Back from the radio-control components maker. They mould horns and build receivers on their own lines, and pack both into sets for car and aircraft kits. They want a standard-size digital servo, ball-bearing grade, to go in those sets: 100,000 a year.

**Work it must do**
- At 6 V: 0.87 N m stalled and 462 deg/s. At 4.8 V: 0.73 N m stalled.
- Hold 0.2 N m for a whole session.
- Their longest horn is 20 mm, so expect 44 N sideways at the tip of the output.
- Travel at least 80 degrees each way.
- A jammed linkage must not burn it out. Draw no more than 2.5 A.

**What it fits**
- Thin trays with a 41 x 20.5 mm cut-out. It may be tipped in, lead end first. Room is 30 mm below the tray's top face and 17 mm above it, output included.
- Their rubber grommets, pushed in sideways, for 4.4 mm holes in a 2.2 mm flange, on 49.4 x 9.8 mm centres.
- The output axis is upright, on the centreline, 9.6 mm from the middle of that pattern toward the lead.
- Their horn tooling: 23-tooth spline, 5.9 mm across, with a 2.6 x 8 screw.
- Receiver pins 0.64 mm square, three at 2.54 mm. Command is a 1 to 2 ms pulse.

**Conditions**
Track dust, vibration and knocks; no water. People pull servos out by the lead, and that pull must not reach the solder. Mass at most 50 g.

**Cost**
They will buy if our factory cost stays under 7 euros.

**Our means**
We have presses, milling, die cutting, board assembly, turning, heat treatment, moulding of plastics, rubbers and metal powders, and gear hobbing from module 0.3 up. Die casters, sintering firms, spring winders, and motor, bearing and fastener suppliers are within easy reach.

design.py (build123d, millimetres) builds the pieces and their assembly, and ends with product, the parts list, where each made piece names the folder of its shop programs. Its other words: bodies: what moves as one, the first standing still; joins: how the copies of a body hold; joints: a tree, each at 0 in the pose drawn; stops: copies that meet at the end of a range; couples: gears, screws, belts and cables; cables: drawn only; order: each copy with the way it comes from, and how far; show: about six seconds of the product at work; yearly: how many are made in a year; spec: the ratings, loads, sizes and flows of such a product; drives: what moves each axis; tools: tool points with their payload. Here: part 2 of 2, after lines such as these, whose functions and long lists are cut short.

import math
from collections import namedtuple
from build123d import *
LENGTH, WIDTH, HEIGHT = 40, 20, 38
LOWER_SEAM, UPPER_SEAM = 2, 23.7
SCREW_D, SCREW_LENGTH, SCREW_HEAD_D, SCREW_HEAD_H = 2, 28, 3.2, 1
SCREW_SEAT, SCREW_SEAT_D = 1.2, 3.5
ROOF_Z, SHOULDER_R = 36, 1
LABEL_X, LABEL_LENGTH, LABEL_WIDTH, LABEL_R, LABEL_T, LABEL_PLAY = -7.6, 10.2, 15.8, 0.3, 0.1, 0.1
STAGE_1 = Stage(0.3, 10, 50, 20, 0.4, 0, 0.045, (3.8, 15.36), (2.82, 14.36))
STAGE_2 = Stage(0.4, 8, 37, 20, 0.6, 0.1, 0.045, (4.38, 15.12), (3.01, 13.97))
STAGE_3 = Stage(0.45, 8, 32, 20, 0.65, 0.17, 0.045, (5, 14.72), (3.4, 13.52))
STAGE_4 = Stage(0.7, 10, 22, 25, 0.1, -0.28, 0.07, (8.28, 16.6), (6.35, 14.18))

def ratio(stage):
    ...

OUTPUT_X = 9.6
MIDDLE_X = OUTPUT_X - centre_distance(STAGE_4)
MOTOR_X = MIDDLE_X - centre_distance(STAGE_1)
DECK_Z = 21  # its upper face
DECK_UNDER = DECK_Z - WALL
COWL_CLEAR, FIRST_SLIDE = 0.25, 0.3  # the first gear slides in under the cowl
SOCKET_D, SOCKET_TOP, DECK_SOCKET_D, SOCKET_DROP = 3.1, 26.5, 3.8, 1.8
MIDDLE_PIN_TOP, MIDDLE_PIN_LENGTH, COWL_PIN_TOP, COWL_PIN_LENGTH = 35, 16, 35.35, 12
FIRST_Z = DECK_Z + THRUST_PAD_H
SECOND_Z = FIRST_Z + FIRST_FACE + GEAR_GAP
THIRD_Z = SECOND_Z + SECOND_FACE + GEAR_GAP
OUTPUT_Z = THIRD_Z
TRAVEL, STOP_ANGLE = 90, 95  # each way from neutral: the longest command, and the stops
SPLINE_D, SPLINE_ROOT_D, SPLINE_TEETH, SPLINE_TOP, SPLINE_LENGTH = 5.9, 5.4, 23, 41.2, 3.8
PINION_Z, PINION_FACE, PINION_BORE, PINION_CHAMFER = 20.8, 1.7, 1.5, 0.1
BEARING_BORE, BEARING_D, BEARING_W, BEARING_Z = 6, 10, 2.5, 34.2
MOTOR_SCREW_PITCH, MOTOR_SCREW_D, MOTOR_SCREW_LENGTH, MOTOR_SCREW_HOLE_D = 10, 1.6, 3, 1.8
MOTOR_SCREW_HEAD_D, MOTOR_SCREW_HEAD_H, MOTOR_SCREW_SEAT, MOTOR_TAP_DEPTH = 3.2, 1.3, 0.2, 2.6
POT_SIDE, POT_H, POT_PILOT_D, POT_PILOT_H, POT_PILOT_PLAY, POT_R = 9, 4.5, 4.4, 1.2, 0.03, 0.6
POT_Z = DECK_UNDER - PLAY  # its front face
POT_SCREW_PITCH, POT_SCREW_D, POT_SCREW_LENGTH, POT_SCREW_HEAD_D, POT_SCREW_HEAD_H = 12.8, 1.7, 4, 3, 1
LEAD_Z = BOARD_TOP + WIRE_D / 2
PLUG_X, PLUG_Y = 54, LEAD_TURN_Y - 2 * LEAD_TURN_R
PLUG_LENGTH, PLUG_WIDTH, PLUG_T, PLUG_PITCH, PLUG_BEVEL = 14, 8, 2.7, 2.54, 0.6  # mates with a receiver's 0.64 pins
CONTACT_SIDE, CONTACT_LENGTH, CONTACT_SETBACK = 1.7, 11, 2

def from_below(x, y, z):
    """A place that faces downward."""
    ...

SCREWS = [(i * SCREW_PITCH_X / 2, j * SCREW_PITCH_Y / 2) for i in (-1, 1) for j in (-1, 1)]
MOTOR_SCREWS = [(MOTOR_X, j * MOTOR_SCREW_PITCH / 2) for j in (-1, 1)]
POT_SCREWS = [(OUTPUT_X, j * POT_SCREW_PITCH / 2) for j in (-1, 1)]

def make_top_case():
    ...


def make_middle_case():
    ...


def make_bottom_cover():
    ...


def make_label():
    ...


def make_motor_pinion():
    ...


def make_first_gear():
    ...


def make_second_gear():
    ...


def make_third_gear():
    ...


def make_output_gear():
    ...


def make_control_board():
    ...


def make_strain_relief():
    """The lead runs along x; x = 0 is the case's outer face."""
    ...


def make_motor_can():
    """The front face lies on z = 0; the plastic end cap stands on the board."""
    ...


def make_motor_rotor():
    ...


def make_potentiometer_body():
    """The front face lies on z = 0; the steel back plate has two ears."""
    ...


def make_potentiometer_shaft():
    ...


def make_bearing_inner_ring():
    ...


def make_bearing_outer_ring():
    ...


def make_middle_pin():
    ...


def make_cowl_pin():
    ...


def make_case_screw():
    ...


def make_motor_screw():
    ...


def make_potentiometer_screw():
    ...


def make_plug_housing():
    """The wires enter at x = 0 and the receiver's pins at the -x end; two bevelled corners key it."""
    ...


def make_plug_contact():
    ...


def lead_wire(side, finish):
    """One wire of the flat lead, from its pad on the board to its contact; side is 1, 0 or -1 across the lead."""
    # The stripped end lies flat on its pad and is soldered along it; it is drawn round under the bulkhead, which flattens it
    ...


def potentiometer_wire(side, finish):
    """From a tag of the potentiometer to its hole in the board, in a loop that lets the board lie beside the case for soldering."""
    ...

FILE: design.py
if __name__ == "__main__":
    case_screw, motor_screw, plug_contact = make_case_screw(), make_motor_screw(), make_plug_contact()
    inner_ring, outer_ring, potentiometer_screw = make_bearing_inner_ring(), make_bearing_outer_ring(), make_potentiometer_screw()
    assembly = Compound(children=[
        Location((0, 0, 0)) * make_middle_case(),  # Middle case-1
        Location((0, 0, 0)) * make_top_case(),  # Top case-1
        Location((0, 0, 0)) * make_bottom_cover(),  # Bottom cover-1
        Location((LABEL_X, 0, ROOF_Z - LABEL_T)) * make_label(),  # Label-1
        Location((OUTPUT_X, 0, OUTPUT_Z)) * make_output_gear(),  # Output gear-1
        Location((MIDDLE_X, 0, THIRD_Z)) * make_third_gear(),  # Third gear-1
        Location((MOTOR_X, 0, SECOND_Z)) * make_second_gear(),  # Second gear-1
        Location((MIDDLE_X, 0, FIRST_Z)) * make_first_gear(),  # First gear-1
        from_below(MOTOR_X, 0, PINION_Z + PINION_FACE) * make_motor_pinion(),  # Motor pinion-1
        Location((MIDDLE_X, 0, MIDDLE_PIN_TOP)) * make_middle_pin(),  # Middle pin-1
        Location((MOTOR_X, 0, COWL_PIN_TOP)) * make_cowl_pin(),  # Cowl pin-1
        *[Location((OUTPUT_X, 0, z)) * inner_ring for z in (BEARING_Z, OUTPUT_Z)],  # Bearing inner ring
        *[Location((OUTPUT_X, 0, z)) * outer_ring for z in (BEARING_Z, OUTPUT_Z)],  # Bearing outer ring
        Location((MOTOR_X, 0, DECK_UNDER)) * make_motor_can(),  # Motor can-1
        Location((MOTOR_X, 0, DECK_UNDER)) * make_motor_rotor(),  # Motor rotor-1
        Location((OUTPUT_X, 0, POT_Z)) * make_potentiometer_body(),  # Potentiometer body-1
        Location((OUTPUT_X, 0, POT_Z)) * make_potentiometer_shaft(),  # Potentiometer shaft-1
        *[from_below(x, y, POT_Z - POT_H) * potentiometer_screw for x, y in POT_SCREWS],  # Potentiometer screw
        Location((0, 0, LOWER_SEAM)) * make_control_board(),  # Control board-1
        Location((LENGTH / 2, 0, LEAD_Z)) * make_strain_relief(),  # Strain relief-1
        *[Location((x, y, DECK_Z - MOTOR_SCREW_SEAT)) * motor_screw for x, y in MOTOR_SCREWS],  # Motor screw
        *[from_below(x, y, SCREW_SEAT) * case_screw for x, y in SCREWS],  # Case screw
        Location((PLUG_X, PLUG_Y, PLUG_T / 2)) * make_plug_housing(),  # Plug housing-1
        *[Location((PLUG_X - CONTACT_SETBACK, PLUG_Y + j * PLUG_PITCH, PLUG_T / 2)) * plug_contact for j in (-1, 0, 1)],  # Plug contact
    ])

MOTOR = "brushed DC servo motor 15.4 x 17, 6 V, 17300 rpm, stall 7.2 mN m at 2.4 A, knurled shaft 1.5"
POTENTIOMETER = "servo feedback potentiometer 9 mm, 5k linear, 220 deg, two mounting ears, flatted shaft 3"
BEARING = "ball bearing MR106 6 x 10 x 2.5"
PLUG = "keyed servo plug, 3 female crimp contacts at 2.54, 3 A"
UP, DOWN = [0, 0, 1], [0, 0, -1]

product = {
    "name": "Standard digital RC servo, ball bearing",
    "yearly": 100000,
    "pieces": {
        "Top case": {"folder": "top_case", "material": "PA6-GF30", "finish": "#2b2a29 plastic"},
        "Middle case": {"folder": "middle_case", "material": "PA6-GF30", "finish": "#2b2a29 plastic"},
        "Bottom cover": {"folder": "bottom_cover", "material": "PA6-GF30", "finish": "#2b2a29 plastic"},
        "Label": {"folder": "label", "material": "PET", "finish": "#e6dc9c plastic"},
        "Output gear": {"folder": "output_gear", "material": "PA6-GF30", "finish": "white plastic"},
        "Third gear": {"folder": "third_gear", "material": "alloy steel 42CrMo4", "finish": "steel"},  # it works in both heavy meshes
        "Second gear": {"folder": "second_gear", "material": "PBT-GF30", "finish": "white plastic"},
        "First gear": {"folder": "first_gear", "material": "acetal (POM)", "finish": "white plastic"},
        "Motor pinion": {"folder": "motor_pinion", "material": "brass C360", "finish": "brass"},
        "Control board": {"folder": "control_board", "material": "FR4", "finish": "green plastic"},
        "Strain relief": {"folder": "strain_relief", "material": "TPE", "finish": "black rubber"},
        "Middle pin": {"bought": "hardened dowel pin 1.5 m6 x 16, steel, ISO 8734", "material": "hardened steel, 60 HRC", "finish": "ground steel", "grams": 0.22},
        "Cowl pin": {"bought": "hardened dowel pin 1.5 m6 x 12, steel, ISO 8734", "material": "hardened steel, 60 HRC", "finish": "ground steel", "grams": 0.17},
        "Bearing inner ring": {"bought": BEARING, "material": "bearing steel 100Cr6", "finish": "steel", "grams": 0.2},
        "Bearing outer ring": {"bought": BEARING, "material": "bearing steel 100Cr6", "finish": "steel", "grams": 0.35},
        "Motor can": {"bought": MOTOR, "material": "steel, zinc plated", "finish": "zinc steel", "grams": 15.8,
                      "threads": [{"male": False, "d": MOTOR_SCREW_D, "pitch": 0.35, "from": [0, y, 0], "to": [0, y, -MOTOR_TAP_DEPTH]} for _, y in MOTOR_SCREWS]},
        "Motor rotor": {"bought": MOTOR, "material": "stainless steel", "finish": "steel", "grams": 0.2},
        "Potentiometer body": {"bought": POTENTIOMETER, "material": "PBT, steel back plate", "finish": "black plastic", "grams": 1},
        "Potentiometer shaft": {"bought": POTENTIOMETER, "material": "brass", "finish": "brass", "grams": 0.6},
        "Potentiometer screw": {"bought": "thread-forming screw for plastics 1.7 x 4, small pan head, cross recess", "material": "steel, nickel plated", "finish": "nickel", "grams": 0.1,
                                "threads": [{"male": True, "d": POT_SCREW_D, "pitch": -0.5, "from": [0, 0, 0], "to": [0, 0, -POT_SCREW_LENGTH]}]},
        "Motor screw": {"bought": "ISO7045 M1.6x3"},  # bought with a thread-locking patch
        "Case screw": {"bought": "thread-forming screw for plastics 2 x 28, small pan head, cross recess", "material": "steel, nickel plated", "finish": "nickel", "grams": 0.7,
                       "threads": [{"male": True, "d": SCREW_D, "pitch": -0.6, "from": [0, 0, -SCREW_LENGTH + 8], "to": [0, 0, -SCREW_LENGTH]}]},
        "Plug housing": {"bought": PLUG, "material": "PA6", "finish": "black plastic", "grams": 0.25},
        "Plug contact": {"bought": PLUG, "material": "phosphor bronze", "finish": "gold", "grams": 0.07},
    },
    "bodies": {
        "case": ["Middle case-1"],
        "output": ["Output gear-1", "Bearing inner ring-1", "Bearing outer ring-2", "Potentiometer shaft-1"],
        "third gear": ["Third gear-1"],
        "second gear": ["Second gear-1"],
        "first gear": ["First gear-1"],
        "rotor": ["Motor rotor-1", "Motor pinion-1"],
    },
    "joins": [
        ["Motor pinion-1", "Motor rotor-1", "press"],
        ["Middle pin-1", "Middle case-1", "press"],
        ["Cowl pin-1", "Middle case-1", "press"],
        ["Bearing outer ring-1", "Top case-1", "press"],
        ["Bearing outer ring-2", "Output gear-1", "press"],
        ["Motor can-1", "Control board-1", "solder"],
        ["Label-1", "Top case-1", "glue"],
    ],
    "joints": [
        {"name": "output", "type": "hinge", "on": "case", "moves": "output", "at": [OUTPUT_X, 0, BEARING_Z], "axis": UP, "range": [-STOP_ANGLE, STOP_ANGLE]},
        {"name": "third gear", "type": "hinge", "on": "case", "moves": "third gear", "at": [MIDDLE_X, 0, THIRD_Z], "axis": UP},
        {"name": "second gear", "type": "hinge", "on": "case", "moves": "second gear", "at": [MOTOR_X, 0, SOCKET_TOP], "axis": UP},
        {"name": "first gear", "type": "hinge", "on": "case", "moves": "first gear", "at": [MIDDLE_X, 0, FIRST_Z], "axis": UP},
        {"name": "rotor", "type": "hinge", "on": "case", "moves": "rotor", "at": [MOTOR_X, 0, DECK_UNDER], "axis": UP},
    ],
    "stops": [{"joint": "output", "at": end, "between": ["Output gear-1", "Middle case-1"]} for end in (-STOP_ANGLE, STOP_ANGLE)],
    "couples": [
        {"follows": "third gear", "drive": "output", "ratio": -ratio(STAGE_4), "between": ["Third gear-1", "Output gear-1"]},
        {"follows": "second gear", "drive": "third gear", "ratio": -ratio(STAGE_3), "between": ["Second gear-1", "Third gear-1"]},
        {"follows": "first gear", "drive": "second gear", "ratio": -ratio(STAGE_2), "between": ["First gear-1", "Second gear-1"]},
        {"follows": "rotor", "drive": "first gear", "ratio": -ratio(STAGE_1), "between": ["Motor pinion-1", "First gear-1"]},
    ],
    # 203.5 : 1 at 75%: at 6 V the motor gives 0.92 N m at the 2 A limit, and 510 deg/s running free.
    # At 4.8 V, less 6% in bridge, shunt and lead, it gives 0.83 N m, and 408 deg/s running free.
    "drives": [{"joint": "output", "by": ["Motor can-1", "Motor rotor-1"], "rated": 0.73, "peak": 0.87, "speed": 462, "brake": False}],
    "tools": [{"on": "Output gear-1", "at": [OUTPUT_X, 0, SPLINE_TOP], "payload_kg": 4.4}],
    # Rail VCC: 4.8 to 6 V, 2 A at stall, from the receiver through the 3 A plug and the red and black wires (22 AWG) to J1.
    # Rail +4V: regulator U2, 10 mA, for the microcontroller U1 and the potentiometer.
    # Motor: bridge Q1 to Q4 on VCC; the motor's two tags are soldered into the board at M1. U1 works each gate by a line of its own, with dead time,
    # brakes with both low sides on, and chops the current at 2 A (50 mV on shunt R1).
    # Heat: thermistor R3 lies beside the motor's brush cap. U1 cuts the drive to 30% after 3 s of stall, and off while R3 is over 70 C.
    # Potentiometer: three wires (30 AWG) to RV1, the wiper to U1's converter. From 80 degrees outward U1 slows the output, to 50 deg/s at 90.
    # Command: pulses of 1 to 2 ms at 50 Hz on the blue wire, through R4 to U1. There is no holding brake or stop button.
    "cables": [lead_wire(1, "black plastic"), lead_wire(0, "#d8323f plastic"), lead_wire(-1, "#1f66b8 plastic"),
               potentiometer_wire(1, "red plastic"), potentiometer_wire(0, "yellow plastic"), potentiometer_wire(-1, "green plastic")],
    # The lead, with its plug and strain relief on, and the potentiometer's wires are soldered to the board outside the case; board and relief then go in
    # together, and the motor's tags are soldered last, in place. Teeth, pins and bearings are greased before the top case goes on
    "order": [
        {"put": ["Middle case-1"]},
        {"put": ["Cowl pin-1"], "from": UP, "travel": 6},
        {"put": ["Potentiometer body-1", "Potentiometer shaft-1"], "from": DOWN, "travel": 32},
        {"put": ["Potentiometer screw-1", "Potentiometer screw-2"], "from": DOWN, "travel": 20},
        {"group": "motor", "steps": [
            {"put": ["Motor can-1", "Motor rotor-1"]},
            {"put": ["Motor pinion-1"], "from": UP, "travel": 5}]},
        {"put": ["@motor"], "from": DOWN, "travel": 24},
        {"put": ["Motor screw-1", "Motor screw-2"], "from": UP, "travel": 20},
        {"put": ["Control board-1", "Strain relief-1"], "from": DOWN, "travel": 8},
        {"put": ["First gear-1"], "path": [[FIRST_SLIDE, 0, 0], [0, 0, 16]]},
        {"put": ["Middle pin-1"], "from": UP, "travel": 18},
        {"put": ["Second gear-1"], "from": UP, "travel": 14},
        {"group": "output", "steps": [
            {"put": ["Output gear-1"]},
            {"put": ["Bearing inner ring-2", "Bearing outer ring-2"], "from": DOWN, "travel": 8}]},
        {"put": ["@output"], "from": UP, "travel": 16},
        {"put": ["Third gear-1"], "from": UP, "travel": 18},
        {"group": "top", "steps": [
            {"put": ["Top case-1"]},
            {"put": ["Bearing inner ring-1", "Bearing outer ring-1"], "from": DOWN, "travel": 16}]},
        {"put": ["@top"], "from": UP, "travel": 20},
        {"put": ["Bottom cover-1"], "from": DOWN, "travel": 6},
        {"put": [f"Case screw-{k}" for k in (1, 2, 3, 4)], "from": DOWN, "travel": 32},
        {"put": ["Label-1"], "from": UP, "travel": 8},
        {"put": ["Plug housing-1", "Plug contact-1", "Plug contact-2", "Plug contact-3"], "from": UP, "travel": 8},
    ],
    "show": [
        {"move": {"output": 60}, "seconds": 1},
        {"move": {"output": -60}, "seconds": 1.2},
        {"move": {"output": TRAVEL}, "seconds": 1.4},
        {"move": {"output": -TRAVEL}, "seconds": 1.5},
        {"move": {"output": 0}, "seconds": 1},
    ],
    "spec": {"size": [None, None, SPLINE_TOP], "grams": 40, "volts": 6, "watts": 12,
             "loads": [{"joint": "output", "newton_metres": 0.87}, {"on": "Output gear-1", "newtons": 44, "way": [0, 1, 0], "at": [OUTPUT_X, 0, SPLINE_TOP]}],
             "work": [{"drive": "rotor", "by": "motor", "out": "output", "travel": 2 * TRAVEL, "newtons": 870, "rated": 6}]},
}
